**Background**

Small and mid-sized packers still stack cartons and sacks by hand at the end of the line. They need a collaborative palletizing robot cell: an arm, its gripper and its controls in one unit that stands between two pallets and works without a fence.

**Goals**

- Payload 30 kg hanging from the gripper, reach 1,900 mm, 10 picks a minute.
- Cartons from 450 x 300 mm, and sacks.
- One 1,250 x 1,250 mm pallet on each side, stacked to 1.6 m including the pallet.
- A stop, or the loss of power or air, must not drop the load or let the arm sink.
- Customers' own tools must fit the arm (ISO 9409-1-80-6-M8).

**Constraints**

- Floor space 1.8 x 0.85 m without pallets. The floor is concrete and may be drilled.
- Mass up to 450 kg. A fork truck with tines of 100 x 45 mm moves the cell between lines.
- Supply: 230 V single phase from a 16 A socket, rated 3 kW; air at 6 bar, up to 450 NL/min.
- IP54, 0 to 55 °C, dusty packing halls.
- ISO 10218 and ISO/TS 15066 apply.
- 100 cells a year, at a middle price: cost matters, but so does uptime.
- The maker is a machine builder with turning, milling, welding, sheet metal work, painting and assembly in house. Its region has foundries for sand, gravity and die casting, forges, extruders, moulders, tube benders, gear makers and electronics assemblers, and it buys from the usual automation catalogues.

## Design

**What the far corner of the pallet asks**

I start with the hardest carton to place. The pallet lies against the side of the base, 380 mm from the middle, and reaches 1,630 mm out. If it is centred on its sensors, a 450 x 300 carton in the far corner has its middle 651 mm along and 1,480 mm out, a radius of 1,617 mm. The gripper's face hangs 457 mm below the wrist pitch axis. With links of 950 and 800 mm, the wrist can then rise 962 mm above the shoulder. A shoulder at 800 mm would put the top carton at only 1,305 mm, so a low base fails. With the shoulder at 1,312 mm I get 1,817 mm, which leaves 217 mm over the 1.6 m stack to lift across neighbours; in the top layer, cartons taller than that must go to the far corner first. Stretched that high, the upper arm dips below 1.6 m over the pallet's near edge, so the top layer must be filled from the far side. A lifting column would go higher, but nothing in the brief pays for it. The column is fixed.

**One narrow body between two pallets**

A separate cabinet would cost floor space and trailing cables. A cabinet beside the column would push the pallets outward and use up reach. I put it behind the column in line, cabinet and column cover both 320 mm wide, on one steel base. With the pallet guides the base is 760 mm wide. From the guides' tips to the floor scanner it is 1,633 mm long.

The base is a 10 mm deck on 8 mm side plates, with three cross tubes of 140 x 70 x 5. The outer two open through the sides as fork pockets, 130 x 56 mm clear and 725 mm apart. With the middle tube as a pocket they would be only 410 mm apart, and the centre of mass would lie close to one of them. With the arm stretched sideways the load hangs about 1.6 m outside the line of the feet. I estimate the static balance there as nearly even, so braking could lift the far feet. Each levelling foot therefore has a tab for an M12 floor anchor.

The column is square tube, 160 x 160 x 8 and 900 mm long. Strength is no issue, at 1.09e6 x 80 / 17.8e6 = 5 MPa; stiffness is. Under 1,090 N m its top tilts by 1.09e6 x 900 / (210,000 x 17.8e6) = 0.00026 rad, which drops the tool by 0.5 mm at full reach. A 100 x 100 x 5 tube would give about 3 mm.

**The arm and its torques**

Four axes with parallelogram rods would also keep the tool upright, but the rods add pivots and pinch points beside people. I use six axes in series, with three joint sizes: two large, one medium, three small. The yaw axis costs one more small joint, and lets customers' tools tilt sideways too. The forearm runs 173 mm to the side of the upper arm, so it folds past it.

*Shoulder.* The payload alone gives 30 x 9.81 x 1.895 = 558 N m. With the arm and gripper I estimate 1,090 N m, to be confirmed by weighing. The motor gives 9.5 N m x 160 x 0.72 = 1,094 N m lasting; the gear peaks at 1,534. That is very little to spare, so the controller must slow moves at full reach. A larger reducer would widen every piece around it. The base joint's bearing sees the same moment as tilt, and is ordered reinforced for 1,800 N m.

*Base.* The stretched, loaded arm has about 180 kg m² (34 kg x 1.9² = 123, the rest is arm). 1,094 N m turns it up at 6 rad/s², so it reaches 120 deg/s in 0.35 s. Spinning up its own rotor takes the motor past its lasting torque for that moment; the drive's 100 A peak, against the motor's 57 A, allows for it. At that speed 1,094 x 2.09 / 0.72 = 3.2 kW, more than the supply has. Power, not torque, limits the fast end of each swing, and at full reach the cap on loaded swings, below, holds it back further: 120 deg/s alone pulls the load outward at 2.09² x 1.9 = 8.3 m/s².

*Elbow.* Payload and gripper give 34 x 9.81 x 0.945 = 315 N m, and I estimate another 110 for forearm and wrist. The joint lasts at 586.

*Wrist.* With the tool hanging, the pitch axis carries 34 x 9.81 x 0.145 = 48 N m plus the wrist's own weight, against 108 lasting. Held out level, a carton whose centre lies 150 mm beyond the gripper's face gives 30 x 9.81 x 0.607 = 179 N m: far over lasting and, with gripper and wrist added, close to the 217 peak. So 30 kg is rated hanging only.

Spring brakes hold 16 x 160 = 2,560 N m at the large joints, 1,288 at the elbow and 242 at the wrist.

Geared motors hung outside the arm would be cheaper, but they need room and guards, and every cable would loop round a joint. I buy frameless motors, strain wave gears, brakes and hollow drives, and build them round a hollow shaft. Power and bus pass through the middle. The large housing is 198 mm outside on a 190 mm reducer seat. That keeps the arm slim, but leaves a wall of only 4 mm there, which the foundry must hold.

The upper arm is a 112 x 6 aluminium tube, the forearm 92 x 5. Even the whole shoulder moment would put only 22 MPa into the upper tube between its plugs (1.09e6 / 50,300). At the plugs the screw holes weaken it, and fatigue there has to be worked out. Its bending drops the tool about 4 mm at full reach, which I accept for stacking cartons.

**Holding the carton**

Clamps need finger room beside each carton, and a tight layer has none. One vacuum chamber inside a foam ring takes cartons and sacks alike. Swung with up to 350 N sideways, at a friction of 0.5, the payload needs 294 + 350 / 0.5 = 994 N. The ring's opening is 48,000 mm², so 30 kPa gives 1,440 N, but porous board asks for twice the need. The slender stem above the gripper sets that sideways limit: it bears 350 x 450 / 2,225 = 71 MPa, or, counting the gripper's 4 kg, 350 / 34 = 10.3 m/s², and is to be fatigue tested. For the grip the controller caps loaded swings lower, at 7 m/s² with the outward pull counted in: 294 + 30 x 7 / 0.5 = 714 N, half of what the vacuum gives. Speeding up a lift adds to the 294 N, so the cap must count that too. At full reach I hold them to 90 deg/s: the outward pull of 1.57² x 1.9 = 4.7 m/s² then leaves √(7² - 4.7²) = 5.2 m/s² for braking, and a stop takes 1.57 x 1.9 / 5.2 = 0.57 s. The brakes therefore shut 1 s after a stop begins; at 0.5 s they would catch the load still moving. The ejector uses 380 NL/min. Its supply valve has two coils and stays as it is in a stop. If the air fails, a non-return valve keeps the vacuum while a pressure switch has the load set down.

**Making a hundred a year**

A hundred cells need 600 joint housings in three sizes. That is too few for die-casting tools, so housings, covers and the elbow are sand cast in A356 and machined at their seats. Motor cans, flanges and link fittings are turned from 6061 or 7075. Base, column and cabinet are laser-cut plate, sheet and sawn tube, welded and coated. The column's head is faced after welding, so weld distortion does not tilt the arm.

**Cables, hose and the 48 V rail**

Inside the arm, the 48 V supply and its return, the bus and a control cable run from drive to drive, and the wrist has a feed of its own behind a breaker. A braking arm returns energy, so a chopper switches a 0.8 ohm resistor across the rail: 52² / 0.8 = 3.4 kW. Air would take too much of the hollow shafts, so it runs outside in a 24 mm conduit, with loops at base, elbow and wrist. The price is that the controller must keep the elbow up and the tool down while the conduit is fitted.

**Building and servicing it**

Base, column and cabinet are finished separately and bolted together. Each motor is assembled in its can, complete with brake, and slides into its housing from the front; reducer and output flange follow, then encoder board and drive from behind. Joints and links plug together and are held by radial screws, clocked by a pin. The arm goes up from the foot outward, and the covers close last, once the harness is plugged in. Later, a cover off gives access to a drive, and a slack cable loop in the column lets the whole arm be lifted and unplugged, once the gripper's air tube and lead are freed in the cabinet.

**Check against the brief**

- Payload 30 kg: to be tested. With the tool hanging, the estimate leaves under 1 % to spare at the shoulder, so the verdict hangs on the arm's real mass: if that is over the estimate, the shoulder needs a stronger motor and reducer. Gear life is open too, and must be worked out from the cycle's mean torque against the rated 688 N m.
- Reach: met, 1,904 mm from the base axis to the tool axis.
- 10 picks a minute: to be tested. A 90 degree base swing takes about 1.1 s before the limits on power and loaded swings, and loaded at full reach 90 / 90 + 0.57 = 1.6 s, out of a 6 s cycle.
- Carton size: met; the foam is 378 x 234 mm. Grip on porous board and on sacks is to be tested.
- Pallet and stack: met, 1,817 mm at the far corner, if the top layer is filled from there.
- Holding through a stop or power loss: met at rest, by brakes and valve. Missed for a power loss in mid-swing, as the spring brakes can then stop the arm harder than the cap on loaded swings. The 24 V and 48 V supplies need buffers, so that the motors stop the arm within that cap before the brakes shut; their size has to be worked out. Missed too for a loss of air: leaky board may let go before the load is set down. An air tank behind a check valve must feed the ejector until then; its size has to be worked out.
- Tool interface: met, six M8 on 80 mm with a 50 mm pilot.
- Floor space: met, 1,633 x 760 mm.
- Mass: estimated 365 kg, to be weighed. The fork pockets take the tines, with the centre of mass between them; balance on the forks is to be tested.
- Supply: air met at 380 NL/min. Moves planned within 3 kW would go over the rating with losses and controls: at 90 % efficiency (3,000 + 240) / 0.9 = 3,600 W. The controller therefore plans them within 2.4 kW: (2,400 + 240) / 0.9 = 2,933 W; the mains draw with losses is to be measured.
- IP54 and 0 to 55 °C: IP54 is missed at the arm's necks, foot and tool flange, which have no seals yet and need O-rings or sealant; the rest is to be tested. The column tube and the arm's covers and outputs are sealed, and the cabinet breathes through IP54 filters; the column's outer cover is only a guard. The fan draws in air at up to 55 °C, so the heat in cabinet and joints has to be worked out.
- ISO 10218 and ISO/TS 15066: missed at the sides and the column's end; contact forces are to be measured. The safety controller limits speed, position and torque. The scanner sits at one end and pallets shade its view, so elsewhere safety rests on those limits. But the gripper can pass at 2.09 x 1.9 = 4 m/s, too fast for any contact limit, so more safety scanners or radar must watch the column's end and the sides past the pallets, and slow the arm in time; their places and cost have to be worked out.
- Price: not costed; quotes are needed before release. Reducers, motors and drives are where I expect the money to go.
- Uptime: not shown; the lives of gears, seals and conduit have to be worked out.

**Open points**

The model that follows doesn't have these yet:

- Needed before release: sensing at the sides and the column's end, supply buffers, air tank, seals at the arm's necks, foot and tool flange.

design.py (build123d, millimetres) builds the pieces and their assembly, and ends with product, the parts list, where each made piece names the folder of its shop programs. Its other words: bodies: what moves as one, the first standing still; joins: how the copies of a body hold; joints: a tree, each at 0 in the pose drawn; after: joints that move first; holds_by: the pair that keeps a setting, or hand, or load; stops: copies that meet at the end of a range; couples: gears, screws, belts and cables; cables: drawn only; order: each copy with the way it comes from, and how far; show: about six seconds of the product at work; stands: false if it is held, hung or bolted down; mounted: what a wall, door or bench holds; yearly: how many are made in a year; spec: the ratings, loads, sizes and flows of such a product; drives: what moves each axis; tools: tool points with their payload; unit: two parts of one bought reducer or screw. Part 1 of 5:

FILE: design.py
"""Collaborative palletizing cell: a six-axis arm of 30 kg and 1,900 mm on a column, with control cabinet, base and vacuum gripper."""

import math
from collections import defaultdict, namedtuple
from dataclasses import dataclass

from build123d import *


# ---------------------------------------------------------------- sizes: base, column, cabinet

DECK_Z, DECK_T, BASE_Z = 175, 10, 45
BASE_LEFT, BASE_RIGHT, BASE_W = -540, 825, 690
BASE_SIDE_T = 8
BASE_SIDE_H = DECK_Z - DECK_T - BASE_Z  # the nose slopes at 45 degrees over this height
BASE_INSIDE = BASE_W - 2 * BASE_SIDE_T
CROSS_W, CROSS_H, CROSS_WALL = 140, 70, 5
FORK_X = (-245, 480)  # the centre of mass lies between them
CROSS_X = (*FORK_X, 165)
GUIDE, GUIDE_WALL, GUIDE_L = 35, 3, 1480
LUG, LUG_T, LUG_Z = 90, 20, 95
LUG_X = (-480, BASE_RIGHT + LUG / 2)
LUG_Y = (BASE_INSIDE / 2 - LUG / 2, 280)
PAD_D, PAD_H, STUD_H = 110, 20, 148
ANCHOR_OUT, ANCHOR_TAB, ANCHOR_TURN = 80, (44, 8), (0, 70)  # from the stud; width and thickness; each pair's tabs from +x toward the middle
ACCESS_D = 50  # in the deck, over stud and anchor of the left feet
SENSOR_X, SENSOR_Z = (-82, 585), 133  # level with the deck boards of an EN 13698-1 pallet
DECK_PORT, DECK_PORT_D = (700, -60), 36
SCANNER_X, SCANNER_Z, SCANNER_W, BRACKET_T, BRACKET_R = 895, 54, 120, 4, 4
SCANNER_PORT_Z, SCANNER_PORT_D, BRACKET_HOLE = 100, 20, 7
BRACKET_L, BRACKET_H, CHEEK_H, CHEEK_X = 130, 112, 85, (42, 104)

COLUMN, COLUMN_WALL, COLUMN_L, COLUMN_PLATE_T = 160, 8, 900, 20
COLUMN_PLATE = (244, 300)
COLUMN_Z = DECK_Z + 2 * COLUMN_PLATE_T
HEAD_T = COLUMN_PLATE_T - 1  # faced after welding
COLUMN_TOP = COLUMN_Z + COLUMN_L + HEAD_T
GUSSET, GUSSET_T, GUSSET_X = (62, 150), 10, 58
ARM_PORT, AIR_PORT = (0, 1000), (-35, 940)  # y and z of the ways from the column into the cabinet
MAINS_PORT, SUPPLY_PORT = (100, 420), (-100, 420)  # y and z at which mains and air cross the column's cover
REGULATOR = (-100, 310)

SHEET, BEND_R = 2, 2
BODY_W, BODY_H = 320, 950
TOP_Z = DECK_Z + BODY_H
COVER_X, SEAM_X, SLOPE_X, END_X = -280, 128, 550, 820
COVER_FLANGE, CORNER_R = 28, 26
COVER_SCREW_Z = (125, 475, 825)  # above the deck
DOOR = ((230, 220), (757, 220), (757, 858), (535, 1080), (230, 1080))
DOOR_LAP, DOOR_GAP, GASKET_T = 15, 3.5, 5
DOOR_Y = -BODY_W / 2 - DOOR_GAP
STIFFENER, STIFFENER_R = (20, 1.5), 60  # square tube and its wall
STIFFENER_PATH = ((490, 275), (650, 275), (650, 880), (505, 1025), (285, 1025), (285, 275), (445, 275))
HINGE_X, HINGE_Z, HINGE_L, HINGE_LEAF, HINGE_RISE = 226, (324, 916), 46, 26, 11.5
LATCH_X, LATCH_Z = 712, (295, 712)
SCREEN, SCREEN_CUT, SCREEN_DOWN = (270, 228), (236, 196), 142
BUTTON_Y, BUTTON_DOWN, BUTTON_HOLE = (-96, -32, 32, 96), 325, 22.3
NAMEPLATE, NAMEPLATE_R, NAMEPLATE_T, NAMEPLATE_Z = (200, 56), 4, 1, 803
ISOLATOR_Z, VENT_Z, VENT, FAN, FAN_PITCH = 650, 310, (128, 148), 120, 105
OUTLET = (330, 980)  # x and z of the air outlet in the rear wall
SERVICE_PORT, SERVICE_AT = (30, 74), (-70, 640)
ENABLING_AT = (-118, 236)  # its socket needs a flat seat, so it stands beside the rounded corner
BUFFER_X, BUFFER_Y = (245, 400), 95
SHUT_OFF, GLAND_AT = (262, -30), (-205, -100)
BACKPLATE, BACKPLATE_AT, BACKPLATE_OFF = (470, 600), (490, 550), 10  # size, middle (x, z), room behind it
BACKPLATE_TAB = (355, 70)  # holds the braking resistor under the air outlet
RAIL_L, RAIL_Z, DUCT_Z, DUCT_W, DUCT_H, DUCT_PITCH = 440, 530, (620, 440), 40, 60, 20
DC_RAIL_L, DC_RAIL_AT = 190, (505, 335)
EARTH_BAR, EARTH_BAR_AT, COLUMN_EARTH_Z = (110, 12, 10), (648, 275), 560
CHOPPER, CHOPPER_AT, CHOPPER_PITCH = (130, 100), (335, 335), (120, 90)
CHOPPER_STUDS, RESISTOR_STUDS = ((14, 34), (32, -39)), ((42, 34), (32, 6))  # on the board: 48 V and 0 V; both ends of the resistor

# ---------------------------------------------------------------- sizes: arm and gripper

SHOULDER_Z, UPPER_ARM, FOREARM = 1312, 950, 800
SHOULDER_LEAN, FOREARM_DIP = 18.5, 43.5
GAP = 1  # between the two sides of a joint
FIT = 0.1  # play of a pilot, off the shaft
PILOT, PILOT_L = 0.03, 2  # play and length of the pilots that centre motor and flange on the reducer
KEY_D, KEY_L, KEY_OUT, KEY_IN = 4, 8, 2, 8  # the pin that clocks a spigot or a motor can; how far it stands out, and lies inside the neck
ODD = 8  # one screw of a circle lies so many degrees off pitch, so that the piece fits one way only
BOND = 0.06  # glue line, on the diameter
PRESS = 0.05  # interference of a wave generator on its shaft
EFFICIENCY = 0.72  # of a strain wave gear under load
BOARD_T = 1.6
EDGE_BREAK = 0.4  # on the cut edges of plate, sheet and tube that a hand meets

FOOT_D, FOOT_T, FOOT_PCD, FOOT_BORE, FOOT_PORT_Z = 240, 20, 214, 150, 49
LEDGE_BORE, LEDGE_Z, BRIDGE, BRIDGE_PITCH = 116, (3, 13), (42, 142, 3), 130  # in the foot, for the arm's socket
ARM_SOCKET, ARM_SOCKET_PITCH, ARM_SOCKET_H, ARM_PLUG_L = 32, 46, 18, 44
UPPER_TUBE, UPPER_WALL, FORE_TUBE, FORE_WALL, PLUG_L = 112, 6, 92, 5, 56
PLUG_SCREWS = (47, 37, 37, 37, 37, 37)  # from the tube's end; the odd one clocks the plug
ELBOW_AXIS, ELBOW_BALL, ELBOW_REACH, ELBOW_WALL = 100, 152, 104, 6
TOOL_FLANGE_H, TOOL_PCD, TOOL_PILOT = 34, 80, 50  # ISO 9409-1-80-6-M8
STEM_L, STEM_D, STEM_CONE_L = 216, 35, 70
STEM_WALL, STEM_LAP, STEM_COLLAR = 3, 40, 4  # the tube is bonded so far into the cone and on to the foot's plug, and ends on the foot's collar
STEM_ROOT, STEM_TAPER, STEM_PLUG_BORE, STEM_PLUG_PLAY = 33, 8, 24, 0.3  # the plug widens to its root, and its bore is blind
STEM_PIN, CONE_PIN_L, CONE_PIN_IN = 5, 20, 8  # a cross pin backs each bond
STEM_FOOT_D, STEM_FOOT_T, STEM_FOOT_PCD = 80, 8, 62
STEM_PILOT, STEM_PILOT_L = 24, 3
STEM_RIB_T, STEM_RIB_Z = 4, (40, 104)
BOX_L, BOX_W, BOX_H, BOX_END_T = 174, 120, 60, 8
BOX_WALLS, BOX_PORTS = (8, 4, 6), (53, 23)  # top, sides, bottom; screw ports
HOOD_TIERS, HOOD_WALL, HOOD_TOP, HOOD_LIP = ((330, 180, 45), (380, 236, 25)), 5, 8, 32
HOOD_H = HOOD_TIERS[0][2] + HOOD_TIERS[1][2]
FOAM_T, SUCTION_D = 20, 20  # the port lies in the middle, so the hood fits either way round
COUPLER_AT, COUPLER_H, SWITCH_AT = (-70, 10), 100, (-42, 41)
CONDUIT = 24
UPPER_BANDS, FORE_BANDS, BAND_W, BAND_OFF = (210, 772), (174, 580), 16, 19  # along each link; conduit's middle above the tube

Socket = namedtuple("Socket", "outside bore depth screw length count")  # a neck that takes a spigot, held by radial countersunk screws
LARGE_NECK = Socket(178, 160, 20, 8, 20, 12)
ELBOW_NECK = Socket(172, 152, 18, 6, 20, 12)
LINK_NECK = Socket(136, 120, 18, 6, 20, 12)
SMALL_NECK = Socket(100, 88, 14, 5, 16, 6)


@dataclass(frozen=True)
class Core:
    """What lies round the rotor shaft."""
    name: str
    rim: float  # bare rim of the stack
    overhang: float  # of the end windings
    bearing: tuple  # bore, outside, width
    hub: float  # round the front bearing
    nose: float
    seal: tuple  # outside and width of the seal on the nose
    shaft_bore: float
    flats: float  # across the two that drive the brake
    tube: tuple  # outside and bore of the cable tube
    tube_bearing: tuple  # bore, outside, width
    tube_nut: tuple  # across flats, height, pocket
    spring: float  # working height of the wave spring
    shield: float
    screw: int
    ring_l: float  # of the motor's encoder ring, which ends 0.5 above the sensors
    wire: float  # thickest core of the harness


BIG_CORE = Core("Large", 2.8, 6.5, (40, 52, 7), 72, 38, (50, 7), 31, 37.5, (28, 21), (25, 32, 4), (30, 4, 46), 2.4, 12, 4, 7.6, 7)
SMALL_CORE = Core("Small", 2, 5, (25, 37, 7), 54, 24, (32, 4), 19, 23.5, (17, 12), (15, 21, 4), (19, 3, 30), 1.8, 11, 3, 6.6, 3.5)

# leads: radius and thickness of the three motor leads. pad: diameter of the drive's gap pad. amps: the drive's lasting and peak current.
Rear = namedtuple("Rear", "brake posts board leads pad amps")

# A strain wave gear of hat type is held by its flexspline and drives by its circular spline; one of cup type the other way round.
Gear = namedtuple("Gear", "form size ratio rated lasting peak grams")  # N m for its rated life, as highest mean, and in starts and stops
Motor = namedtuple("Motor", "stator air_gap bore stack can torque amps rpm grams")  # stator's outside and bore, rotor's bore, length, outside of its can


@dataclass(frozen=True)
class Joint:
    """A joint module. z = 0 is the housing's mouth, the output looks to +z, the branch to +x."""
    name: str
    barrel: float
    length: float
    wall: float
    front: float  # from the mouth to the branch's axis
    reach: float  # from the barrel's axis to the branch's face
    branch: Socket
    output: Socket
    cover: float
    facet: float
    gear: Gear
    face: tuple  # the reducer's output: outside, height above the bearing, pitch diameter of the teeth
    face_screws: tuple  # circle, thread, length
    ring: tuple  # crossed roller bearing: outside, width, rollers, N m in tilt
    ring_screws: tuple  # circle, thread, length, count
    pilot: float  # of the motor can in the held spline
    flanges: tuple  # thickness of the held spline's and the motor can's flange
    throat: tuple  # bore and length of the shoulder that they are screwed to
    motor: Motor
    core: Core
    rear: Rear

    cup = property(lambda j: j.gear.form == "cup")
    turns = property(lambda j: -j.gear.ratio if j.cup else j.gear.ratio + 1)  # of the rotor, for one of the output
    rated = property(lambda j: min(j.gear.lasting, int(j.motor.torque * abs(j.turns) * EFFICIENCY)))
    stack = property(lambda j: j.motor.stack)
    ring_z = property(lambda j: GAP - j.face[1])
    gear_z = property(lambda j: j.ring_z - j.ring[1])
    can_z = property(lambda j: j.gear_z - j.flanges[0])
    seat_z = property(lambda j: j.can_z - j.flanges[1])
    hub_z = property(lambda j: j.can_z + j.flanges[1] - 1)
    wave_z = property(lambda j: (j.hub_z + 8, j.hub_z + 24) if j.cup else (j.ring_z, -2))  # the wave generator's hub, from and to
    stack_z = property(lambda j: j.seat_z - 2 - j.core.overhang)
    shield_z = property(lambda j: j.stack_z - j.stack - j.core.overhang - 2)
    brake_z = property(lambda j: j.shield_z - j.core.shield)
    encoder_z = property(lambda j: j.brake_z - j.rear.brake[1] - 1)
    tail_z = property(lambda j: j.encoder_z - j.core.ring_l)  # the cable tube's end
    steady_z = property(lambda j: j.tail_z + 8)  # its rear bearing
    board_z = property(lambda j: j.brake_z - j.rear.posts[1])
    drive_z = property(lambda j: j.board_z - BOARD_T - SPACER_L)
    plug_z = property(lambda j: j.drive_z - DRIVE_T - j.core.wire - 1)
    lane = property(lambda j: (j.motor.can + j.barrel - 2 * j.wall) / 4)  # radius of the cable way round the can


# Each barrel is wide enough for its reducer's catalogue size (190, 170 and 110) and a cast wall round it
# 30 kg at full reach put about 1,090 N m on the shoulder, and in tilt on the base's bearing. The brake holds 16 x 160 = 2,560 N m.
# The large unit is ordered with the reinforced bearing: 54 rollers of 9 on a circle of 155 bear 120 kN standing, and a fifth of that in use is 1,800 N m.
LARGE = Joint("Large", 198, 188, 6, 91, 120, LARGE_NECK, LARGE_NECK, 28, 21, Gear("cup", 50, 160, 688, 1096, 1534, 8000),
              (155, 23, 127), (142, 8, 25), (190, 28, 9, 1800), (178, 6, 70, 18), 166, (22, 8), (157, 21), Motor(140, 108, 90, 32, 156, 9.5, 57, 3200, 2150),
              BIG_CORE, Rear((116, 25, 104, 35, 16), (126, 35), 136, (62, 6), 40, (60, 100)))
MEDIUM = Joint("Medium", 178, 156, 6, 72, 111, LINK_NECK, ELBOW_NECK, 30, 21, Gear("hat", 40, 160, 382, 586, 841, 4400),
               (135, 17, 102), (120, 6, 40), (170, 26, 7, 850), (158, 6, 50, 12), 146, (4, 7), (140, 22), Motor(115, 87, 72, 32, 133, 5.4, 33, 3220, 1530),
               BIG_CORE, Rear((92, 20, 80, 30, 8), (106, 30), 116, (50.5, 5), 32, (40, 70)))
SMALL = Joint("Small", 116, 114, 5, 56, 88, SMALL_NECK, SMALL_NECK, 21, 0, Gear("hat", 25, 120, 87, 140, 217, 930),
              (85, 10, 64), (75, 4, 30), (110, 17, 5, 250), (102, 4, 35, 12), 93, (3, 5), (85, 16), Motor(70, 51, 40, 18, 82, 1.25, 12, 3630, 385),
              SMALL_CORE, Rear((58, 16, 50, 25, 2), (66, 25), 76, (31, 2.5), 22, (15, 35)))
SPACER_L, DRIVE_T, PLATE_T, SHIELD_SPIGOT, COVER_WALL, COVER_DRAFT, COVER_SEAT, LUG_L = 6, 11, 3, 3, 4, 2, 8, 18
CUP_WEB, CUP_BOSS, CABLE_WAY = 9, 80, (18, 24)
GAP_PAD, GAP_PAD_ROOM = 2.5, 2  # between a drive and its cover, free and fitted
HUB_ROOM = 1  # between a brake's turning hub and the end shield
LIP_GRIP = 0.4  # of a seal's lip, on the diameter
CORD, GROOVE_W, GROOVE_DEPTH = 1.5, 2, 1.15  # O-ring under each cover

Fitting = namedtuple("Fitting", "neck collar collar_l length tube wall web flare")  # the end of a link: length from the neck's face to the tube's end; web and flare shape its hollow
UPPER_ROOT = Fitting(LARGE_NECK, 168, 6, 14, UPPER_TUBE, UPPER_WALL, 12, 3)
UPPER_END = Fitting(LINK_NECK, 126, 44, 50, UPPER_TUBE, UPPER_WALL, 2, -38)
FORE_ROOT = Fitting(LINK_NECK, 134, 12, 50, FORE_TUBE, FORE_WALL, 2, -22)
FORE_END = Fitting(SMALL_NECK, 98, 24, 30, FORE_TUBE, FORE_WALL, 2, -24)
UPPER_TUBE_L = UPPER_ARM - LARGE.reach - MEDIUM.reach - UPPER_ROOT.length - UPPER_END.length
FORE_TUBE_L = FOREARM - ELBOW_REACH - SMALL.reach - FORE_ROOT.length - FORE_END.length
FOOT_H = SHOULDER_Z - LARGE.front - GAP - COLUMN_TOP

# The cores of a harness or of a sealed entry: diameter, and place across the bundle
TRUNK = {"48 V": (7, -3.7, 2.8), "0 V": (7, 3.7, 2.8), "bus": (5, -4.5, -3.6), "control": (5, 4.5, -3.6), "wrist feed": (3.5, 0, -2.2)}
WRIST_CORES = {"wrist feed": (3.5, -1.9, 1.9), "0 V": (3.5, 1.9, 1.9), "bus": (3.5, -1.9, -1.9), "control": (3.5, 1.9, -1.9)}
BESIDE = 8.5
PAIR = ((10, 0, 0), (5, -BESIDE, 0))

# ---------------------------------------------------------------- threads, holes and sections

PITCH = {3: 0.5, 4: 0.7, 5: 0.8, 6: 1, 8: 1.25, 10: 1.5, 12: 1.75, 20: 2.5}
CLEAR = {3: 3.4, 4: 4.5, 5: 5.5, 6: 6.6, 8: 9, 12: 13.5}
HEAD = {3: 5.5, 4: 7, 5: 8.5, 6: 10, 8: 13, 12: 18}
WASHER = {8: (8.4, 16, 1.6), 12: (13, 24, 2.5)}  # bore, outside, thickness
SINK = 0.6  # a countersunk head lies so far under a round skin
UP = (Align.CENTER, Align.CENTER, Align.MIN)
DOWN = (Align.CENTER, Align.CENTER, Align.MAX)
X, Y, Z = Vector(1, 0, 0), Vector(0, 1, 0), Vector(0, 0, 1)
FLIP = Rot(180, 0, 0)

# kind: "tap" (blind), "thread" (through), "drill", "ream", "dowel" (reamed blind), "pin" (reamed to its floor), "sunk" or "bored" (for a screw of that size). Each place looks out of its hole.
Holes = namedtuple("Holes", "kind size depth places sink pitch", defaults=(0, None))


def frame(origin, z, x):
    return Plane(origin=origin, x_dir=x, z_dir=z).location


def polar(radius, angle):
    return radius * math.cos(math.radians(angle)), radius * math.sin(math.radians(angle))


def on_circle(pcd, count, z, start=0, below=False, odd=0):
    return [Pos(*polar(pcd / 2, start + (k * 360 / count or odd)), z) * (FLIP if below else Location()) for k in range(count)]


def on_grid(xs, ys, z=0, below=False):
    return [Pos(x, y, z) * (FLIP if below else Location()) for x in xs for y in ys]


def radial(d, count, z, start=15):
    return [frame((*polar(d / 2, a), z), (*polar(1, a), 0), Z) for a in (start + k * 360 / count for k in range(count))]


def both(size):
    return -size, size


def moved(at, holes):
    return holes._replace(places=[at * p for p in holes.places])


def core_size(holes):
    return round(holes.size - (holes.pitch or PITCH[holes.size]) + 0.01, 1)


def corners(profile):
    """Rows of (diameter, z) or (diameter, z, chamfer) as (radius, z) points."""
    points = [Vector(row[0] / 2, row[1]) for row in profile]
    out = []
    for k, (row, p) in enumerate(zip(profile, points)):
        beside = (points[k - 1], points[(k + 1) % len(points)])
        out += [p + (q - p).normalized() * row[2] for q in beside] if len(row) > 2 else [p]
    return [(p.X, p.Y) for p in out]


def section_of(profile):
    """Half the section of a round piece, in the XZ plane."""
    return Face(Wire.make_polygon([(r, 0, z) for r, z in corners(profile)]))


def ring_profile(outside, bore, z0, z1):
    return [(bore, z0), (outside, z0), (outside, z1), (bore, z1)]


def hole_profile(h):
    if h.kind == "tap":
        end = h.depth + 3 * PITCH[h.size]
        return [(0, 0.5), (h.size, 0.5), (h.size, -h.depth), (core_size(h), -h.depth), (core_size(h), -end), (0, -end - 0.3 * core_size(h))]
    if h.kind == "dowel":
        return [(0, 0.5), (h.size, 0.5), (h.size, -h.depth), (h.size - 0.25, -h.depth), (h.size - 0.25, -h.depth - 0.5), (0, -h.depth - 0.5 - 0.3 * h.size)]
    if h.kind == "pin":
        return [(0, 0.5), (h.size, 0.5), (h.size, -h.depth), (h.size - 0.25, -h.depth), (0, -h.depth - 0.3 * (h.size - 0.25))]
    if h.kind == "sunk":
        mouth = 2.24 * h.size + 2 * h.sink
        return [(0, 1), (mouth + 2, 1), (CLEAR[h.size], (CLEAR[h.size] - mouth) / 2), (CLEAR[h.size], -h.depth), (0, -h.depth)]
    if h.kind == "bored":
        return [(0, 0), (HEAD[h.size] + 1, 0), (HEAD[h.size] + 1, -h.sink), (CLEAR[h.size], -h.sink), (CLEAR[h.size], -h.depth), (0, -h.depth)]
    return [(0, 0.5), (h.size, 0.5), (h.size, -h.depth), (0, -h.depth)]


def drill(*patterns):
    """Cuts each pattern of holes from the piece that is being built."""
    for h in patterns:
        with Locations(*h.places):
            add(Solid.revolve(section_of(hole_profile(h)), 360, Axis.Z), mode=Mode.SUBTRACT)


def threads(*patterns):
    return [{"male": False, "d": h.size, "pitch": h.pitch or PITCH[h.size], "from": p.position, "to": (p * Pos(0, 0, -h.depth)).position}
            for h in patterns if h.kind in ("tap", "thread") for p in h.places]


def male(d, pitch, z0, z1):
    return [{"male": True, "d": d, "pitch": pitch, "from": [0, 0, z0], "to": [0, 0, z1]}]


def face_edges(plate):
    """All edges of a plate's two faces."""
    return ShapeList(e for face in plate.faces().filter_by(Plane.XY) for e in face.edges())


def rims(plate):
    """The outlines of a plate's two faces."""
    return [e for face in plate.faces().filter_by(Plane.XY) for e in face.outer_wire().edges()]


def neck_holes(neck):
    """Through a neck's wall; z = 0 is its face, and the spigot goes in to +z."""
    return Holes("sunk", neck.screw, (neck.outside - neck.bore) / 2 + 1, radial(neck.outside, neck.count, neck.depth / 2 + 1), SINK)


def spigot_holes(neck, kind="tap"):
    depth = neck.length + SINK - (neck.outside - neck.bore) / 2 + 2
    return Holes(kind, neck.screw, depth + 3 * (kind == "thread"), radial(neck.bore - FIT, neck.count, neck.depth / 2 + 1))


def key_angle(neck):
    return 22.5 if neck.count == 12 else 45  # between two screws


def key_hole(places):
    return Holes("pin", KEY_D - 0.02, KEY_L - KEY_OUT, places)


def spigot_key(neck):
    return key_hole(radial(neck.bore - FIT, 1, KEY_IN, key_angle(neck)))


KEYWAY_W, KEYWAY_L = KEY_D + FIT, KEY_IN + 3


def keyway(neck, cutter=0):
    """The slot in a neck's bore that leads the spigot's pin; with a cutter's diameter, the path of its centre."""
    with BuildSketch(mode=Mode.PRIVATE) as slot:
        with PolarLocations(neck.bore / 2 - 1.2, 1, key_angle(neck)):
            SlotCenterToCenter(2 * (KEY_OUT + 1), KEYWAY_W - cutter)
    return slot.sketch


def cut_keyway(at, neck):
    extrude(at * keyway(neck), KEYWAY_L, dir=Plane(at).z_dir, mode=Mode.SUBTRACT)


def neck_profile(neck, stock=0):
    """The bore of a neck with its lead-in and shoulder, from the face inward; stock gives it as cored."""
    mouth = [(neck.bore - 2 * stock, -stock)] if stock else [(neck.bore + 1.6, 0), (neck.bore, 0.8)]
    return [*mouth, (neck.bore - 2 * stock, neck.depth - stock), (neck.bore - 10, neck.depth - stock), (neck.bore - 10, neck.depth + 5)]


def make_turned(profile, *patterns):
    with BuildPart() as piece:
        revolve(section_of(profile), Axis.Z)
        drill(*patterns)
    return piece.part


def make_tube(outside, wall, length, *patterns):
    with BuildPart() as tube:
        with BuildSketch():
            Circle(outside / 2)
            Circle(outside / 2 - wall, mode=Mode.SUBTRACT)
        extrude(amount=length)
        drill(*patterns)
    return tube.part


# ---------------------------------------------------------------- joint modules: made pieces

def branch_frame(j):
    return frame((j.reach, 0, -j.front), -X, Z)


def cover_screws(j):
    """Circle and thread of the four screws of a cover."""
    return j.barrel - 2 * (j.core.screw + 5), j.core.screw


def cover_lugs(j):
    with BuildSketch(mode=Mode.PRIVATE) as lugs:
        with PolarLocations(cover_screws(j)[0] / 2 + 1, 4, start_angle=45):
            SlotCenterToCenter(2, 3 * j.core.screw)
    return lugs.sketch


def housing_skin(j, stock=0):
    with BuildPart() as skin:
        with Locations((0, 0, -j.length / 2)):
            Cylinder(j.barrel / 2, j.length + 60, rotation=(0, 0, 180))
        with Locations(branch_frame(j) * Pos(0, 0, -stock)):
            Cylinder(j.branch.outside / 2, j.reach + stock, align=UP)
        fillet(skin.edges().filter_by(GeomType.BSPLINE), j.wall - 1)
        with Locations((0, 0, -j.length / 2)):
            Box(4 * j.reach, 2 * j.barrel, j.length + 2 * stock, mode=Mode.INTERSECT)
    return skin.part


def housing_room(j, stock=0):
    """The hollow of a housing; with stock, as the core leaves it."""
    bore, throat, back, inside = j.ring[0] - 2 * stock, j.throat[0] - 2 * stock, j.seat_z - j.throat[1], j.barrel - 2 * j.wall
    mouth = [(0, stock), (bore, stock)] if stock else [(0, 0), (bore + 1.6, 0), (bore, -0.8)]
    neck, wide = neck_profile(j.branch, stock), j.branch.outside - 2 * j.wall
    with BuildPart() as room:
        revolve(branch_frame(j) * section_of([(0, -stock), *neck, (wide, neck[-1][1] + 4), (wide, j.reach), (0, j.reach)]), Axis((0, 0, -j.front), X))
        with Locations((0, 0, back)):  # the barrel's wall runs on across the branch, round the reducer
            Cylinder(j.barrel / 2, j.length, rotation=(0, 0, 180), align=UP, mode=Mode.SUBTRACT)
        revolve(Rot(0, 0, 180) * section_of([*mouth, (bore, j.seat_z + stock), (throat, j.seat_z + stock), (throat, back), (inside, back, 3), (inside, -j.length - stock), (0, -j.length - stock)]), Axis.Z)
        extrude(Pos(0, 0, -j.length - stock) * cover_lugs(j), LUG_L + stock, mode=Mode.SUBTRACT)
        if j.cup:  # the cables cross the shoulder between two screws
            with BuildSketch(Plane.YZ.offset(j.throat[0] / 2 - 8)):
                with Locations((0, -j.front - 4.5)):
                    RectangleRounded(*CABLE_WAY, 3)
            extrude(amount=30)
    return room.part


def housing_holes(j):
    pcd, size, length, count = j.ring_screws
    return {"reducer": Holes("tap", size, length + j.seat_z - j.ring_z + 2 * PITCH[size], on_circle(pcd, count, j.seat_z, 180 / count)),
            "key": key_hole(on_circle(pcd, 1, j.seat_z, 180)),
            "cover": Holes("tap", cover_screws(j)[1], 10, on_circle(cover_screws(j)[0], 4, -j.length, 45, below=True)),
            "branch": moved(branch_frame(j), neck_holes(j.branch))}


def groove_diameter(j):
    return j.barrel - j.wall


def make_housing(j):
    with BuildPart() as housing:
        add(housing_skin(j))
        add(housing_room(j), mode=Mode.SUBTRACT)
        revolve(section_of(ring_profile(groove_diameter(j) + GROOVE_W, groove_diameter(j) - GROOVE_W, -j.length, GROOVE_DEPTH - j.length)), Axis.Z, mode=Mode.SUBTRACT)
        cut_keyway(branch_frame(j), j.branch)
        drill(*housing_holes(j).values())
    return housing.part


def cover_body(j, wall=0, past=0):
    """A cover's dome above z = 0, or with wall the room in it; it runs past its rim."""
    radius, height, slope = j.barrel / 2 - wall, j.cover - wall, math.tan(math.radians(COVER_DRAFT))
    with BuildPart() as dome:
        with Locations((0, 0, -10)):
            Cone(radius + 10 * slope, radius - height * slope, height + 10, align=UP, rotation=(0, 0, 90))
        if j.facet:
            split(bisect_by=Plane((0, 0, height), z_dir=(j.facet, 0, -j.barrel / 2)))
        fillet([e for e in dome.edges() if e.bounding_box().min.Z > -5 and e.geom_type != GeomType.LINE], 3 if wall else 5)
        split(bisect_by=Plane.XY.offset(-past))
    return dome.part


def drive_bore(j):
    return j.core.tube[1] + 10


def heat_boss(j):
    """x, diameter and height over the rim of the cover's boss that takes the drive's heat"""
    return -(drive_bore(j) + j.rear.board) // 4, j.rear.pad + 2, DRIVE_T + GAP_PAD_ROOM - j.drive_z - j.length


def cover_room(j, stock=0):
    """The hollow of a cover, with a boss for each screw and one for the drive."""
    x, d, z = heat_boss(j)
    slope = math.tan(math.radians(COVER_DRAFT))
    with BuildPart() as room:
        add(cover_body(j, COVER_WALL, stock))
        with Locations(*on_circle(cover_screws(j)[0] + 3, 4, -stock, 45)):
            Cone(2 * j.core.screw, 2 * j.core.screw + 1.2, j.cover, align=UP, mode=Mode.SUBTRACT)
        with Locations((x, 0, z - stock)):
            Cone(d / 2 - stock * slope, d / 2 + (j.cover - stock) * slope, j.cover, align=UP, mode=Mode.SUBTRACT)
    return room.part


def cover_holes(j):
    return Holes("bored", cover_screws(j)[1], j.cover, on_circle(cover_screws(j)[0], 4, j.cover, 45), j.cover - COVER_SEAT)


def make_cover(j):
    with BuildPart() as cover:
        add(cover_body(j))
        add(cover_room(j), mode=Mode.SUBTRACT)
        drill(cover_holes(j))
    return cover.part


def shoulder_bore(c):
    """Beside a rotor bearing: it meets the outer ring only."""
    return c.bearing[1] - 3.5


def can_profile(j):
    c, m, end = j.core, j.motor, j.shield_z - SHIELD_SPIGOT
    windings, bore, seat = m.stator - 2 * c.rim + 2, m.stator + BOND, j.hub_z - c.bearing[2]
    nose, rim, flange = j.can_z - 0.3, j.can_z - PILOT_L, j.ring[0] - 1  # the pilot alone centres it: its flange is free in the housing
    return [(c.bearing[1], j.hub_z, 0.5), (c.hub, j.hub_z, 0.5), (c.hub, nose), (j.pilot - PILOT, nose, 0.4), (j.pilot - PILOT, rim), (flange, rim, 0.5), (flange, j.seat_z, 0.8), (m.can, j.seat_z), (m.can, end, 0.5),
            (bore, end, 0.6), (bore, j.stack_z), (windings, j.stack_z), (windings, j.seat_z), (shoulder_bore(c), j.seat_z), (shoulder_bore(c), seat), (c.bearing[1], seat)]


def plate_circle(c):
    return (c.hub + c.bearing[1]) / 2


def shield_circle(j):
    return (j.motor.can + j.motor.stator) / 2


def ring_holes(j, z, depth):
    pcd, size, _, count = j.ring_screws
    return Holes("drill", CLEAR[size], depth, on_circle(pcd, count, z, 180 / count))


def can_holes(j):
    c = j.core
    return {"flange": ring_holes(j, j.can_z - PILOT_L, j.flanges[1] - PILOT_L),
            "key": Holes("drill", KEY_D + 0.3, j.flanges[1] - PILOT_L, on_circle(j.ring_screws[0], 1, j.can_z - PILOT_L, 180)),
            "plate": Holes("thread", 3, j.hub_z - j.seat_z, on_circle(plate_circle(c), 4, j.hub_z, 45)),
            "shield": Holes("tap", c.screw, 10, on_circle(shield_circle(j), 4, j.shield_z - SHIELD_SPIGOT, 35, below=True, odd=-ODD))}


def make_motor_can(j):
    return make_turned(can_profile(j), *can_holes(j).values())


def plate_holes(c):
    return Holes("drill", CLEAR[3], PLATE_T, on_circle(plate_circle(c), 4, PLATE_T, 45))


def make_bearing_plate(c):
    return make_turned(ring_profile(c.hub, shoulder_bore(c), 0, PLATE_T), plate_holes(c))


def brake_bore(c):
    return c.bearing[0] + 6


def shield_profile(j):
    """z = 0 is the face toward the motor."""
    c, m = j.core, j.motor
    floor = -c.bearing[2] - c.spring
    return [(c.bearing[1], 0, 0.5), (m.stator, 0, 0.5), (m.stator, -SHIELD_SPIGOT), (m.can, -SHIELD_SPIGOT), (m.can, -c.shield, 0.5),
            (brake_bore(c), -c.shield), (brake_bore(c), HUB_ROOM - c.shield), (c.bearing[0] + 3, HUB_ROOM - c.shield), (c.bearing[0] + 3, floor), (c.bearing[1], floor)]


def lead_spots(j):
    """Where the leads of the brake and the encoder board run back to the drive."""
    return {"brake": polar(j.rear.brake[2] / 2, 90), "encoder": polar(j.rear.brake[2] / 2 + 4, 0)}


def phase_spots(j):
    """Where the three motor leads run straight from the windings to the drive, side by side."""
    radius, d = j.rear.leads
    return [polar(radius, 180 + k * round(math.degrees((d + 6) / radius))) for k in (-1, 0, 1)]


def post_places(j, z, below=False):
    return on_circle(j.rear.posts[0], 4, z, 45, below, ODD)


def shield_holes(j):
    c = j.core
    return {"can": Holes("drill", CLEAR[c.screw], c.shield - SHIELD_SPIGOT, on_circle(shield_circle(j), 4, -c.shield, 35, below=True, odd=-ODD)),
            "brake": Holes("thread", c.screw, c.shield, on_circle(j.rear.brake[2], 3, -c.shield, 30, below=True)),
            "posts": Holes("thread", 3, c.shield, post_places(j, -c.shield, below=True)),
            "leads": Holes("drill", j.rear.leads[1] + 2.5, c.shield, [Pos(*spot, -c.shield) * FLIP for spot in phase_spots(j)])}


def make_end_shield(j):
    return make_turned(shield_profile(j), *shield_holes(j).values())


def tail_seats(c):
    """Diameters of the brake's hub and of the motor's encoder ring."""
    return c.bearing[0] - 0.5, c.flats - 0.5


def shaft_profile(j):
    """Seats from the nose back: seal, wave generator, front bearing, rotor, rear bearing, brake hub, encoder ring; inside, the cable tube's bearing."""
    c, bore, seat, (low, high) = j.core, j.core.bearing[0], j.motor.bore, j.wave_z
    tip, end, front, rotor, rear = c.seal[1] + 2, j.tail_z + 2, j.hub_z - c.bearing[2], j.stack_z + 2, j.shield_z - c.bearing[2]
    (hub, ring), steady, floor = (d - BOND for d in tail_seats(c)), c.tube_bearing[1] + 0.01, j.steady_z + c.tube_bearing[2] + 1
    return [(c.shaft_bore, tip, 0.5), (c.nose - FIT, tip, 0.8), (c.nose - FIT, high + 1), (c.nose + PRESS, high), (c.nose + PRESS, low - 1), (bore + 0.01, low - 2), (bore + 0.01, front), (bore + 3.5, front), (bore + 3.5, rotor + 5),
            (seat + 5, rotor + 3), (seat + 5, rotor), (seat - BOND, rotor), (seat - BOND, rotor - j.stack - 4, 0.5), (bore + 3.5, rotor - j.stack - 4),
            (bore + 3.5, j.shield_z), (bore + 0.01, j.shield_z), (bore + 0.01, rear), (hub, rear - 1), (hub, j.encoder_z), (ring, j.encoder_z), (ring, end, 0.2), (steady, end, 0.3), (steady, floor), (c.shaft_bore, floor)]


def make_rotor_shaft(j):
    c = j.core
    with BuildPart() as shaft:
        revolve(section_of(shaft_profile(j)), Axis.Z)
        with Locations((0, 0, j.brake_z)), PolarLocations((c.flats - BOND) / 2, 2, 90):
            Box(3, c.flats, j.rear.brake[1] + 2, align=(Align.MIN, Align.CENTER, Align.MAX), mode=Mode.SUBTRACT)
    return shaft.part


def sleeve_profile(j):
    """The wave generator is pressed up to it, and so the front bearing holds the shaft both ways"""
    bore = j.core.bearing[0]
    return [(bore + FIT, j.hub_z, 0.3), (bore + 3.5, j.hub_z), (bore + 3.5, j.wave_z[0]), (bore + FIT, j.wave_z[0], 0.3)]


def make_shaft_sleeve(j):
    return make_turned(sleeve_profile(j))


def teeth_bore(j):
    return j.face[2] + 1.6


def seal_floor(c):
    return c.seal[1] + 3


def nut_z(c):
    return seal_floor(c) + c.tube_nut[1]


def flange_profile(j):
    c, top, outside, pilot, floor = j.core, GAP + j.output.depth, j.output.bore - FIT, teeth_bore(j) - PILOT, seal_floor(j.core)
    tube, pocket, dish = c.tube_bearing[0] + BOND, c.tube_nut[2], round(0.7 * j.output.bore) - 8
    return [(tube, nut_z(c)), (pocket, nut_z(c)), (pocket, top - 2, 0.5), (dish, top - 2), (dish, top), (outside, top, 0.8), (outside, GAP, 0.5), (pilot, GAP), (pilot, -1, 0.4),
            (c.seal[0], -1, 0.6), (c.seal[0], floor), (tube, floor, 0.3)]


def flange_holes(j):
    (pcd, size, _), spigot = j.face_screws, Pos(0, 0, GAP)
    return {"face": Holes("bored", size, j.output.depth, on_circle(pcd, 12, GAP + j.output.depth), size + 0.5), "neck": moved(spigot, spigot_holes(j.output)), "key": moved(spigot, spigot_key(j.output))}


def make_output_flange(j):
    return make_turned(flange_profile(j), *flange_holes(j).values())


def tube_profile(j):
    """A nut draws its front shoulder to the flange, and its tail runs in a bearing in the rotor shaft. With that nut off, it comes out backward."""
    c = j.core
    (outside, bore), end, tip, shoulder = c.tube, c.tube_bearing[0], GAP + j.output.depth - 1, j.steady_z + c.tube_bearing[2]
    return [(bore, tip), (end, tip, 0.6), (end, seal_floor(c)), (outside, seal_floor(c)), (outside, shoulder), (end + 0.01, shoulder), (end + 0.01, j.tail_z, 0.3), (bore, j.tail_z)]


def make_cable_tube(j):
    return make_turned(tube_profile(j))


def encoder_board_holes(j):
    return {"posts": Holes("drill", 3.2, BOARD_T, post_places(j, BOARD_T)), "brake": Holes("drill", 4, BOARD_T, [Pos(*lead_spots(j)["brake"], BOARD_T)]),
            "motor": Holes("drill", j.rear.leads[1] + 1.5, BOARD_T, [Pos(*spot, BOARD_T) for spot in phase_spots(j)])}


def make_encoder_board(j):
    return make_turned(ring_profile(j.rear.board, j.core.tube[1], 0, BOARD_T), *encoder_board_holes(j).values())



def raceway(j, play):
    """The crossed rollers, drawn as a rib of the inner ring, from the top down."""
    middle, half = j.ring_z - j.ring[1] / 2, 0.7 * j.ring[2]
    return [(j.face[0] + play, middle + half), (j.face[0] + play + 2 * half, middle), (j.face[0] + play, middle - half)]


def make_bearing_outer_ring(j):
    inside = j.face[0] + 0.6
    return make_turned([(inside, j.ring_z), *raceway(j, 0.6), (inside, j.gear_z), (j.ring[0] - FIT, j.gear_z, 0.5), (j.ring[0] - FIT, j.ring_z, 0.5)], ring_holes(j, j.ring_z, j.ring[1]))


def inner_ring_holes(j):
    (pcd, size, length), top = j.face_screws, GAP if j.cup else j.ring_z
    return Holes("thread", size, length - j.output.depth + top - GAP + size + 3, on_circle(pcd, 12, top))


def output_face(j):
    """With the recess for the flange's pilot."""
    return [(teeth_bore(j), GAP, 0.3), (j.face[0], GAP, 0.6)]


def make_bearing_inner_ring(j):
    """In a cup unit it runs on to the output face, and a web carries the flexspline."""
    bore, low, eye = j.face[2] + 3, j.gear_z + 1, j.core.nose + 6
    top = [(bore, GAP - CUP_WEB), (eye, GAP - CUP_WEB), (eye, -1.5), (teeth_bore(j), -1.5), *output_face(j)] if j.cup else [(bore, j.ring_z), (j.face[0], j.ring_z)]
    return make_turned([*top, *raceway(j, 0), (j.face[0], low), (bore, low)], inner_ring_holes(j))


def held_rim(j):
    """The held spline's flange, with the recess for the motor can's pilot."""
    return [(j.ring[0] - FIT, j.gear_z), (j.ring[0] - FIT, j.can_z - PILOT_L, 0.4), (j.pilot, j.can_z - PILOT_L, 0.3), (j.pilot, j.can_z)]


def held_holes(j):
    return ring_holes(j, j.gear_z, j.flanges[0] + PILOT_L)


def make_circular_spline(j):
    if j.cup:
        return make_turned([(teeth_bore(j), j.gear_z), *held_rim(j), (teeth_bore(j), j.can_z)], held_holes(j))
    return make_turned([*output_face(j), (j.face[0], j.ring_z), (teeth_bore(j), j.ring_z)], Holes("drill", CLEAR[j.face_screws[1]], j.face[1], on_circle(j.face_screws[0], 12, GAP)))


def make_flexspline(j):
    outside, inside, rim, skin = j.face[2] + 1.2, j.face[2] - 1.2, j.face[0] + 0.6, j.gear_z - 1.2
    if j.cup:
        eye, top, lip = j.core.nose + 6, GAP - CUP_WEB, j.can_z + 1
        return make_turned([(eye, top), (CUP_BOSS, top), (CUP_BOSS, top - 2), (outside, top - 2), (outside, lip), (inside, lip), (inside, top - 3.2), (CUP_BOSS, top - 3.2), (CUP_BOSS, top - 10), (eye, top - 10)])
    return make_turned([(inside, -2), (outside, -2), (outside, j.gear_z), *held_rim(j), (rim, j.can_z), (rim, skin), (inside, skin)], held_holes(j))


def make_wave_generator(j):
    c, outside, (low, high) = j.core, j.face[2] - 1.6, j.wave_z
    if j.cup:  # dished round the front bearing
        rim = [(c.nose + 10, j.gear_z), (outside, j.gear_z), (outside, j.can_z + 2), (c.hub + 16, j.can_z + 2), (c.hub + 16, low)]
    else:
        rim = [(c.nose + 10, high - 2), (0.78 * outside, high - 2), (0.78 * outside, high), (outside, high), (outside, low)]
    return make_turned([(c.nose, high), (c.nose + 10, high), *rim, (c.nose, low)])


def make_lip_seal(shaft, outside, width):
    """Its lip lies at z = 0, toward the grease."""
    lip = (outside - shaft) / 4
    return make_turned([(shaft - LIP_GRIP, 0.5), (shaft + lip, 0.5), (shaft + 1.5 * lip, width - 1.2), (outside - lip, width - 1.2), (outside - lip, 0), (outside, 0), (outside, width), (shaft + 0.8 * lip, width), (shaft - LIP_GRIP, 1.5)])


def make_output_seal(j):
    return make_lip_seal(j.face[0], j.ring[0], j.core.seal[1])


def make_input_seal(c):
    return make_lip_seal(c.nose - FIT, *c.seal)


def make_stator_stack(j):
    m = j.motor
    with BuildPart() as stack:
        revolve(section_of(ring_profile(m.stator, m.air_gap, -j.stack, 0)), Axis.Z)
        with PolarLocations(m.air_gap / 2, 18):
            Box(2.4, 1.2, j.stack, align=DOWN, mode=Mode.SUBTRACT)  # slot mouths
    return stack.part


def make_stator_windings(j):
    c = j.core
    outside, inside = j.motor.stator - 2 * c.rim, j.motor.air_gap + 2.6
    with BuildPart() as windings:
        for z, tip in ((0, c.overhang), (-j.stack, -j.stack - c.overhang)):
            revolve(section_of([(inside, z), (outside, z), (outside, tip, 1.5), (inside, tip, 1.5)]), Axis.Z)
    return windings.part


def make_rotor(j):
    m = j.motor
    with BuildPart() as rotor:
        revolve(section_of(ring_profile(m.air_gap - 1.2, m.bore, -j.stack - 2, 2)), Axis.Z)
        with Locations((0, 0, 2)), PolarLocations(m.air_gap / 2, 20):
            Box(6, 0.5, j.stack + 4, align=DOWN, mode=Mode.SUBTRACT)  # between the magnets
    return rotor.part


def ring_wall(size):
    """On the diameter, of each ring of a bearing of (bore, outside, width)."""
    return round(0.32 * (size[1] - size[0]), 1)


def ball_track(size, play):
    """The row of balls, drawn as a rib of the inner ring."""
    (bore, _, width), wall = size, ring_wall(size)
    land, middle, half = bore + wall + play, width / 2, (width + play) / 4
    return [(land, middle + half), (land + wall, middle + half), (land + wall, middle - half), (land, middle - half)]


def make_ball_bearing_inner(size):
    (bore, _, width), wall = size, ring_wall(size)
    return make_turned([(bore, 0), (bore + wall, 0), *ball_track(size, 0)[::-1], (bore + wall, width), (bore, width)])


def make_ball_bearing_outer(size):
    (bore, outside, width), wall = size, ring_wall(size)
    seal, land = bore + wall + 0.1, outside - wall
    return make_turned([(seal, 0.3), (land, 0.3), (land, 0), (outside, 0), (outside, width), (land, width), (land, width - 0.3), (seal, width - 0.3), *ball_track(size, 0.1)])


def make_wave_spring(c):
    strip, squeeze = 0.5, 0.12  # it stands so far into the ring and into the shield
    wave = (c.spring - strip) / 2 + squeeze
    edges = [Edge.make_spline([(*polar(d / 2, a), wave - squeeze + wave * math.cos(math.radians(3 * a))) for a in range(0, 360, 10)], periodic=True) for d in (c.bearing[1] - 6, c.bearing[1] - 0.4)]
    with BuildPart() as spring:
        extrude(Face.make_surface_from_curves(*edges), amount=strip, dir=(0, 0, 1))
    return spring.part


def brake_holes(j):
    _, length, pcd = j.rear.brake[:3]
    return Holes("drill", CLEAR[j.core.screw], length, on_circle(pcd, 3, -length, 30, below=True))


def make_brake_body(j):
    c, (outside, length, pcd) = j.core, j.rear.brake[:3]
    bore, room = brake_bore(c), pcd - 2 * c.screw - 1
    return make_turned([(bore, 0), (outside, 0), (outside, -2), (outside - 2, -2), (outside - 2, -6), (outside, -6), (outside, -length, 0.8), (bore, -length), (bore, -6), (room, -6), (room, -2), (bore, -2)], brake_holes(j))


def make_brake_disc(j):
    """Its hub slides on to the shaft's flats, and the encoder ring keeps it there."""
    c, length = j.core, j.rear.brake[1] + 1
    hub, rim = c.bearing[0] + 5, j.rear.brake[2] - 2 * c.screw - 2
    with BuildPart() as disc:
        revolve(section_of([(0, 0), (hub, 0), (hub, -2.2), (rim, -2.2), (rim, -5.8), (hub, -5.8), (hub, -length), (0, -length)]), Axis.Z)
        with BuildSketch():
            Circle(tail_seats(c)[0] / 2)
            Rectangle(hub, c.flats, mode=Mode.INTERSECT)
        extrude(amount=-length, mode=Mode.SUBTRACT)
    return disc.part


def encoder_rings(c):
    """Outside and bore of the motor's ring, and of the output's ring inside it."""
    return (c.bearing[0] + 13, tail_seats(c)[1]), (c.bearing[0] + 1, c.tube_bearing[0] + BOND)


def ring_set_screw(c):
    outside, bore = encoder_rings(c)[0]
    return Holes("thread", 3, (outside - bore) / 2 + 0.5, radial(outside, 1, 1 - c.ring_l / 2, 0))


def make_motor_encoder_ring(c):
    (outside, bore), (inner, _) = encoder_rings(c)
    return make_turned([(bore, 0), (outside, 0), (outside, -c.ring_l), (inner + 2, -c.ring_l), (inner + 2, 2 - c.ring_l), (bore, 2 - c.ring_l)], ring_set_screw(c))


def make_output_encoder_ring(c):
    return make_turned(ring_profile(*encoder_rings(c)[1], 0, 1.5))


def terminal_span(c):
    return 3.4 * c.wire + 4, 6 * c.wire + 4


def drive_holes(j):
    return Holes("drill", CLEAR[3], DRIVE_T, post_places(j, -DRIVE_T, below=True))


def make_servo_drive(j):
    """Its aluminium plate looks to the cover."""
    wire, board, (inner, outer) = j.core.wire, j.rear.board, terminal_span(j.core)
    with BuildPart() as drive:
        revolve(section_of([(drive_bore(j), 0), (board, 0), (board, -2), (board - 1.5, -2), (board - 1.5, -7), (board, -7), (board, -DRIVE_T), (drive_bore(j), -DRIVE_T)]), Axis.Z)
        with Locations(((inner + outer) / 2, 0, -DRIVE_T)):  # keyed plugs of supply, control and bus, in and out
            Box(outer - inner, 4.4 * wire, 2 * wire + 1, align=DOWN)
        with Locations(*[Pos(*polar(j.rear.posts[0] / 2 - 1.6 * wire, a), -DRIVE_T) for a in (80, 106, 254, 280)]):  # bus capacitors
            Cylinder(wire, 1.4 * wire, align=DOWN)
        drill(drive_holes(j))
    return drive.part


def make_gap_pad(j):
    with BuildPart() as pad:
        Cylinder(j.rear.pad / 2, GAP_PAD, align=DOWN)
    return pad.part


# ---------------------------------------------------------------- foot, links and gripper

FOOT_NECK = frame((0, 0, FOOT_H), -Z, X)
FOOT_PROFILE = [(FOOT_BORE, 0, 0.5), (FOOT_D, 0, 0.5), (FOOT_D, FOOT_T, 1.5), (LARGE_NECK.outside, FOOT_T, 3), (LARGE_NECK.outside, FOOT_H), (LARGE_NECK.bore, FOOT_H, 0.8),
                (LARGE_NECK.bore, FOOT_H - LARGE_NECK.depth), (FOOT_BORE, FOOT_H - LARGE_NECK.depth), (FOOT_BORE, LEDGE_Z[1]), (LEDGE_BORE, LEDGE_Z[1]), (LEDGE_BORE, LEDGE_Z[0]), (FOOT_BORE, LEDGE_Z[0])]
FOOT_HOLES = {"bolts": Holes("drill", CLEAR[12], FOOT_T, on_circle(FOOT_PCD, 8, FOOT_T, 22.5)),
              "dowels": Holes("ream", 10.05, FOOT_T, on_circle(FOOT_PCD, 2, FOOT_T, 90)),
              "port": Holes("thread", 20, 16, radial(LARGE_NECK.outside, 1, FOOT_PORT_Z, 0), pitch=1.5),
              "bridge": Holes("thread", 5, LEDGE_Z[1] - LEDGE_Z[0], on_circle(BRIDGE_PITCH, 2, LEDGE_Z[1], 90)),
              "neck": moved(FOOT_NECK, neck_holes(LARGE_NECK))}


def make_foot():
    with BuildPart() as foot:
        revolve(section_of(FOOT_PROFILE), Axis.Z)
        cut_keyway(FOOT_NECK, LARGE_NECK)
        drill(*FOOT_HOLES.values())
    return foot.part


BRIDGE_TAPS = Holes("thread", 4, BRIDGE[2], on_circle(ARM_SOCKET_PITCH, 2, BRIDGE[2], 90))
BRIDGE_HOLES = Holes("drill", CLEAR[5], BRIDGE[2], on_circle(BRIDGE_PITCH, 2, BRIDGE[2], 90))


def make_socket_bridge():
    with BuildPart() as bridge:
        with BuildSketch():
            RectangleRounded(*BRIDGE[:2], 6)
            Circle(ARM_SOCKET / 2 + 0.3, mode=Mode.SUBTRACT)
        extrude(amount=BRIDGE[2])
        drill(BRIDGE_TAPS, BRIDGE_HOLES)
    return bridge.part


def make_arm_socket():
    """It looks down into the column."""
    with BuildPart() as socket:
        with BuildSketch():
            RectangleRounded(ARM_SOCKET + 4, ARM_SOCKET_PITCH + 10, 5)
        extrude(amount=3)
        Cylinder(ARM_SOCKET / 2, 2 * ARM_SOCKET_H)
        drill(Holes("drill", CLEAR[4], 3, on_circle(ARM_SOCKET_PITCH, 2, 3, 90)))
    return socket.part

def make_arm_plug():
    """z = 0 meets the socket's face."""
    return make_turned([(0, 0), (ARM_SOCKET, 0), (ARM_SOCKET, 10), (ARM_SOCKET + 8, 10, 1), (ARM_SOCKET + 8, -10), (ARM_SOCKET, -12), (ARM_SOCKET, -ARM_PLUG_L, 3), (0, -ARM_PLUG_L)])


def spigot_wall(f):
    return 14 if f.neck.screw > 6 else 10


def fitting_profile(f):
    """The spigot goes into its neck to +z, the plug into the tube to -z."""
    spigot, plug, end, depth = f.neck.bore - FIT, f.tube - 2 * f.wall - 0.3, -f.length - PLUG_L, f.neck.depth - 0.5
    wide, bore = f.neck.bore - 2 * spigot_wall(f), f.tube - 2 * f.wall - 16
    inside = [(bore, end, 0.5), (bore, f.web - f.length), (wide, f.flare), (wide, depth, 0.5)]
    steep = f.collar - f.tube > 4 * (f.length - f.collar_l)  # then the collar's far edge is broken too
    return [(spigot, depth, 0.8), (spigot, 0), (f.collar, 0, 0.5), (f.collar, -f.collar_l, *[0.5] * steep), (f.tube, -f.length), (plug, -f.length), (plug, end, 1), *inside]


def plug_places(d, end, way):
    """The six screws of a plug, from the tube's end at this height."""
    return [radial(d, 1, end + way * z, 60 * k)[0] for k, z in enumerate(PLUG_SCREWS)]


def fitting_holes(f):
    return {"neck": spigot_holes(f.neck, "thread")._replace(depth=spigot_wall(f) + 1), "key": spigot_key(f.neck), "tube": Holes("thread", 6, 9, plug_places(f.tube - 2 * f.wall - 0.3, -f.length, -1))}


def make_fitting(f):
    return make_turned(fitting_profile(f), *fitting_holes(f).values())


def link_tube_holes(outside, wall, length):
    return Holes("sunk", 6, wall + 1, plug_places(outside, 0, 1) + plug_places(outside, length, -1), SINK)


def make_link_tube(outside, wall, length):
    return make_tube(outside, wall, length, link_tube_holes(outside, wall, length))


ELBOW_BRANCH = frame((ELBOW_REACH, 0, ELBOW_AXIS), -X, -Z)
ELBOW_HOLES = {"joint": neck_holes(ELBOW_NECK), "link": moved(ELBOW_BRANCH, neck_holes(LINK_NECK))}


def elbow_section(rows, wall):
    """From the rows at the elbow's face on to a cone and a dome."""
    ball = ELBOW_BALL / 2 - wall
    with BuildSketch(Plane.XZ, mode=Mode.PRIVATE) as half:
        with BuildLine():
            Polyline((0, ELBOW_AXIS + ball), (0, rows[0][1]), *[(-d / 2, z) for d, z in rows], (-ball, ELBOW_AXIS))
            RadiusArc((-ball, ELBOW_AXIS), (0, ELBOW_AXIS + ball), ball)
        make_face()
    return half.sketch


def elbow_skin(stock=0):
    with BuildPart() as skin:
        revolve(elbow_section([(ELBOW_NECK.outside, -stock), (ELBOW_NECK.outside, ELBOW_NECK.depth + 6)], 0), Axis.Z)
        with Locations(ELBOW_BRANCH * Pos(0, 0, -stock)):
            Cylinder(LINK_NECK.outside / 2, ELBOW_REACH + stock, align=UP)
    return skin.part


def elbow_room(stock=0):
    joint, link, wide = neck_profile(ELBOW_NECK, stock), neck_profile(LINK_NECK, stock), LINK_NECK.outside - 2 * ELBOW_WALL
    with BuildPart() as room:
        revolve(elbow_section([*joint, (ELBOW_NECK.outside - 2 * ELBOW_WALL - 2, joint[-1][1] + 6)], ELBOW_WALL), Axis.Z)
        revolve(ELBOW_BRANCH * section_of([(0, -stock), *link, (wide, link[-1][1] + 4), (wide, ELBOW_REACH), (0, ELBOW_REACH)]), Axis((0, 0, ELBOW_AXIS), X))
    return room.part


def make_elbow():
    with BuildPart() as elbow:
        add(elbow_skin())
        add(elbow_room(), mode=Mode.SUBTRACT)
        cut_keyway(Location(), ELBOW_NECK)
        cut_keyway(ELBOW_BRANCH, LINK_NECK)
        drill(*ELBOW_HOLES.values())
    return elbow.part


TOOL_FLANGE_PROFILE = [(SMALL_NECK.bore, 0, 0.8), (SMALL_NECK.outside, 0, 0.5), (SMALL_NECK.outside, TOOL_FLANGE_H, 1), (TOOL_PILOT, TOOL_FLANGE_H, 0.8), (TOOL_PILOT, SMALL_NECK.depth), (SMALL_NECK.bore, SMALL_NECK.depth)]
TOOL_FLANGE_HOLES = {"tool": Holes("tap", 8, 12.5, on_circle(TOOL_PCD, 6, TOOL_FLANGE_H, 30)),
                     "dowel": Holes("dowel", 7.98, 10, on_circle(TOOL_PCD, 1, TOOL_FLANGE_H)),
                     "ports": Holes("thread", 12, 27, radial(SMALL_NECK.outside, 6, 23, 180)[:2], pitch=1),  # tool socket and guide button
                     "neck": neck_holes(SMALL_NECK)}


def make_tool_flange():
    with BuildPart() as flange:
        revolve(section_of(TOOL_FLANGE_PROFILE), Axis.Z)
        cut_keyway(Location(), SMALL_NECK)
        drill(*TOOL_FLANGE_HOLES.values())
    return flange.part


WRIST_UNIT_L = 18


def make_wrist_unit(button):
    face = [(10, 3), (10, 4.5, 0.5), (0, 4.5)] if button else [(9, 3), (9, -5), (0, -5)]
    return make_turned([(0, -WRIST_UNIT_L), (12, -WRIST_UNIT_L, 0.5), (12, 0), (15, 0), (15, 3, 1), *face])


STEM_BORE = STEM_D - 2 * STEM_WALL
STEM_SEAT, STEM_SEAT_W = 10, HEAD[8] + 1  # metal under the heads of the stem's screws, and the width of their seats, which are open to the rim
STEM_TUBE_Z, STEM_PLUG = STEM_CONE_L - STEM_LAP, STEM_BORE - STEM_PLUG_PLAY
STEM_TUBE_L = STEM_L - STEM_TUBE_Z - STEM_COLLAR - STEM_FOOT_T
STEM_CONE_PROFILE = [(STEM_BORE + 15, -5, 0.5), (TOOL_PILOT - FIT, -5, 0.8), (TOOL_PILOT - FIT, 0), (SMALL_NECK.outside - 2, 0, 0.5), (SMALL_NECK.outside - 2, 8), (STEM_D + 20, STEM_CONE_L - 16), (STEM_D + 7, STEM_CONE_L),
                     (STEM_D + 0.2, STEM_CONE_L, 0.5), (STEM_D + 0.2, STEM_TUBE_Z), (STEM_BORE, STEM_TUBE_Z), (STEM_BORE, STEM_TUBE_Z - 2), (STEM_BORE + 15, STEM_TUBE_Z - 2)]
STEM_TUBE_PROFILE = [(STEM_BORE, 0), (STEM_D, 0, 0.5), (STEM_D, STEM_TUBE_L), (STEM_ROOT + STEM_PLUG_PLAY, STEM_TUBE_L), (STEM_BORE, STEM_TUBE_L - STEM_TAPER)]
STEM_FOOT_PROFILE = [(STEM_PLUG_BORE, -STEM_COLLAR - STEM_LAP), (STEM_PLUG, -STEM_COLLAR - STEM_LAP, 0.8), (STEM_PLUG, -STEM_COLLAR - STEM_TAPER), (STEM_ROOT, -STEM_COLLAR), (STEM_D, -STEM_COLLAR), (STEM_D, 0, 3),
                     (STEM_FOOT_D, 0, 1), (STEM_FOOT_D, STEM_FOOT_T, 0.5), (STEM_PILOT - FIT, STEM_FOOT_T), (STEM_PILOT - FIT, STEM_FOOT_T + STEM_PILOT_L, 0.6),
                     (0, STEM_FOOT_T + STEM_PILOT_L), (0, 0.18 * STEM_PLUG_BORE), (STEM_PLUG_BORE, 0)]
STEM_FOOT_HOLES = Holes("drill", CLEAR[6], STEM_FOOT_T, on_circle(STEM_FOOT_PCD, 4, 0, 45, below=True, odd=ODD))  # the bonding jig takes these holes and the cone's dowel


def stem_pin_place(d, z):
    """In line with one of the cone's screw seats."""
    return radial(d, 1, z, 270)
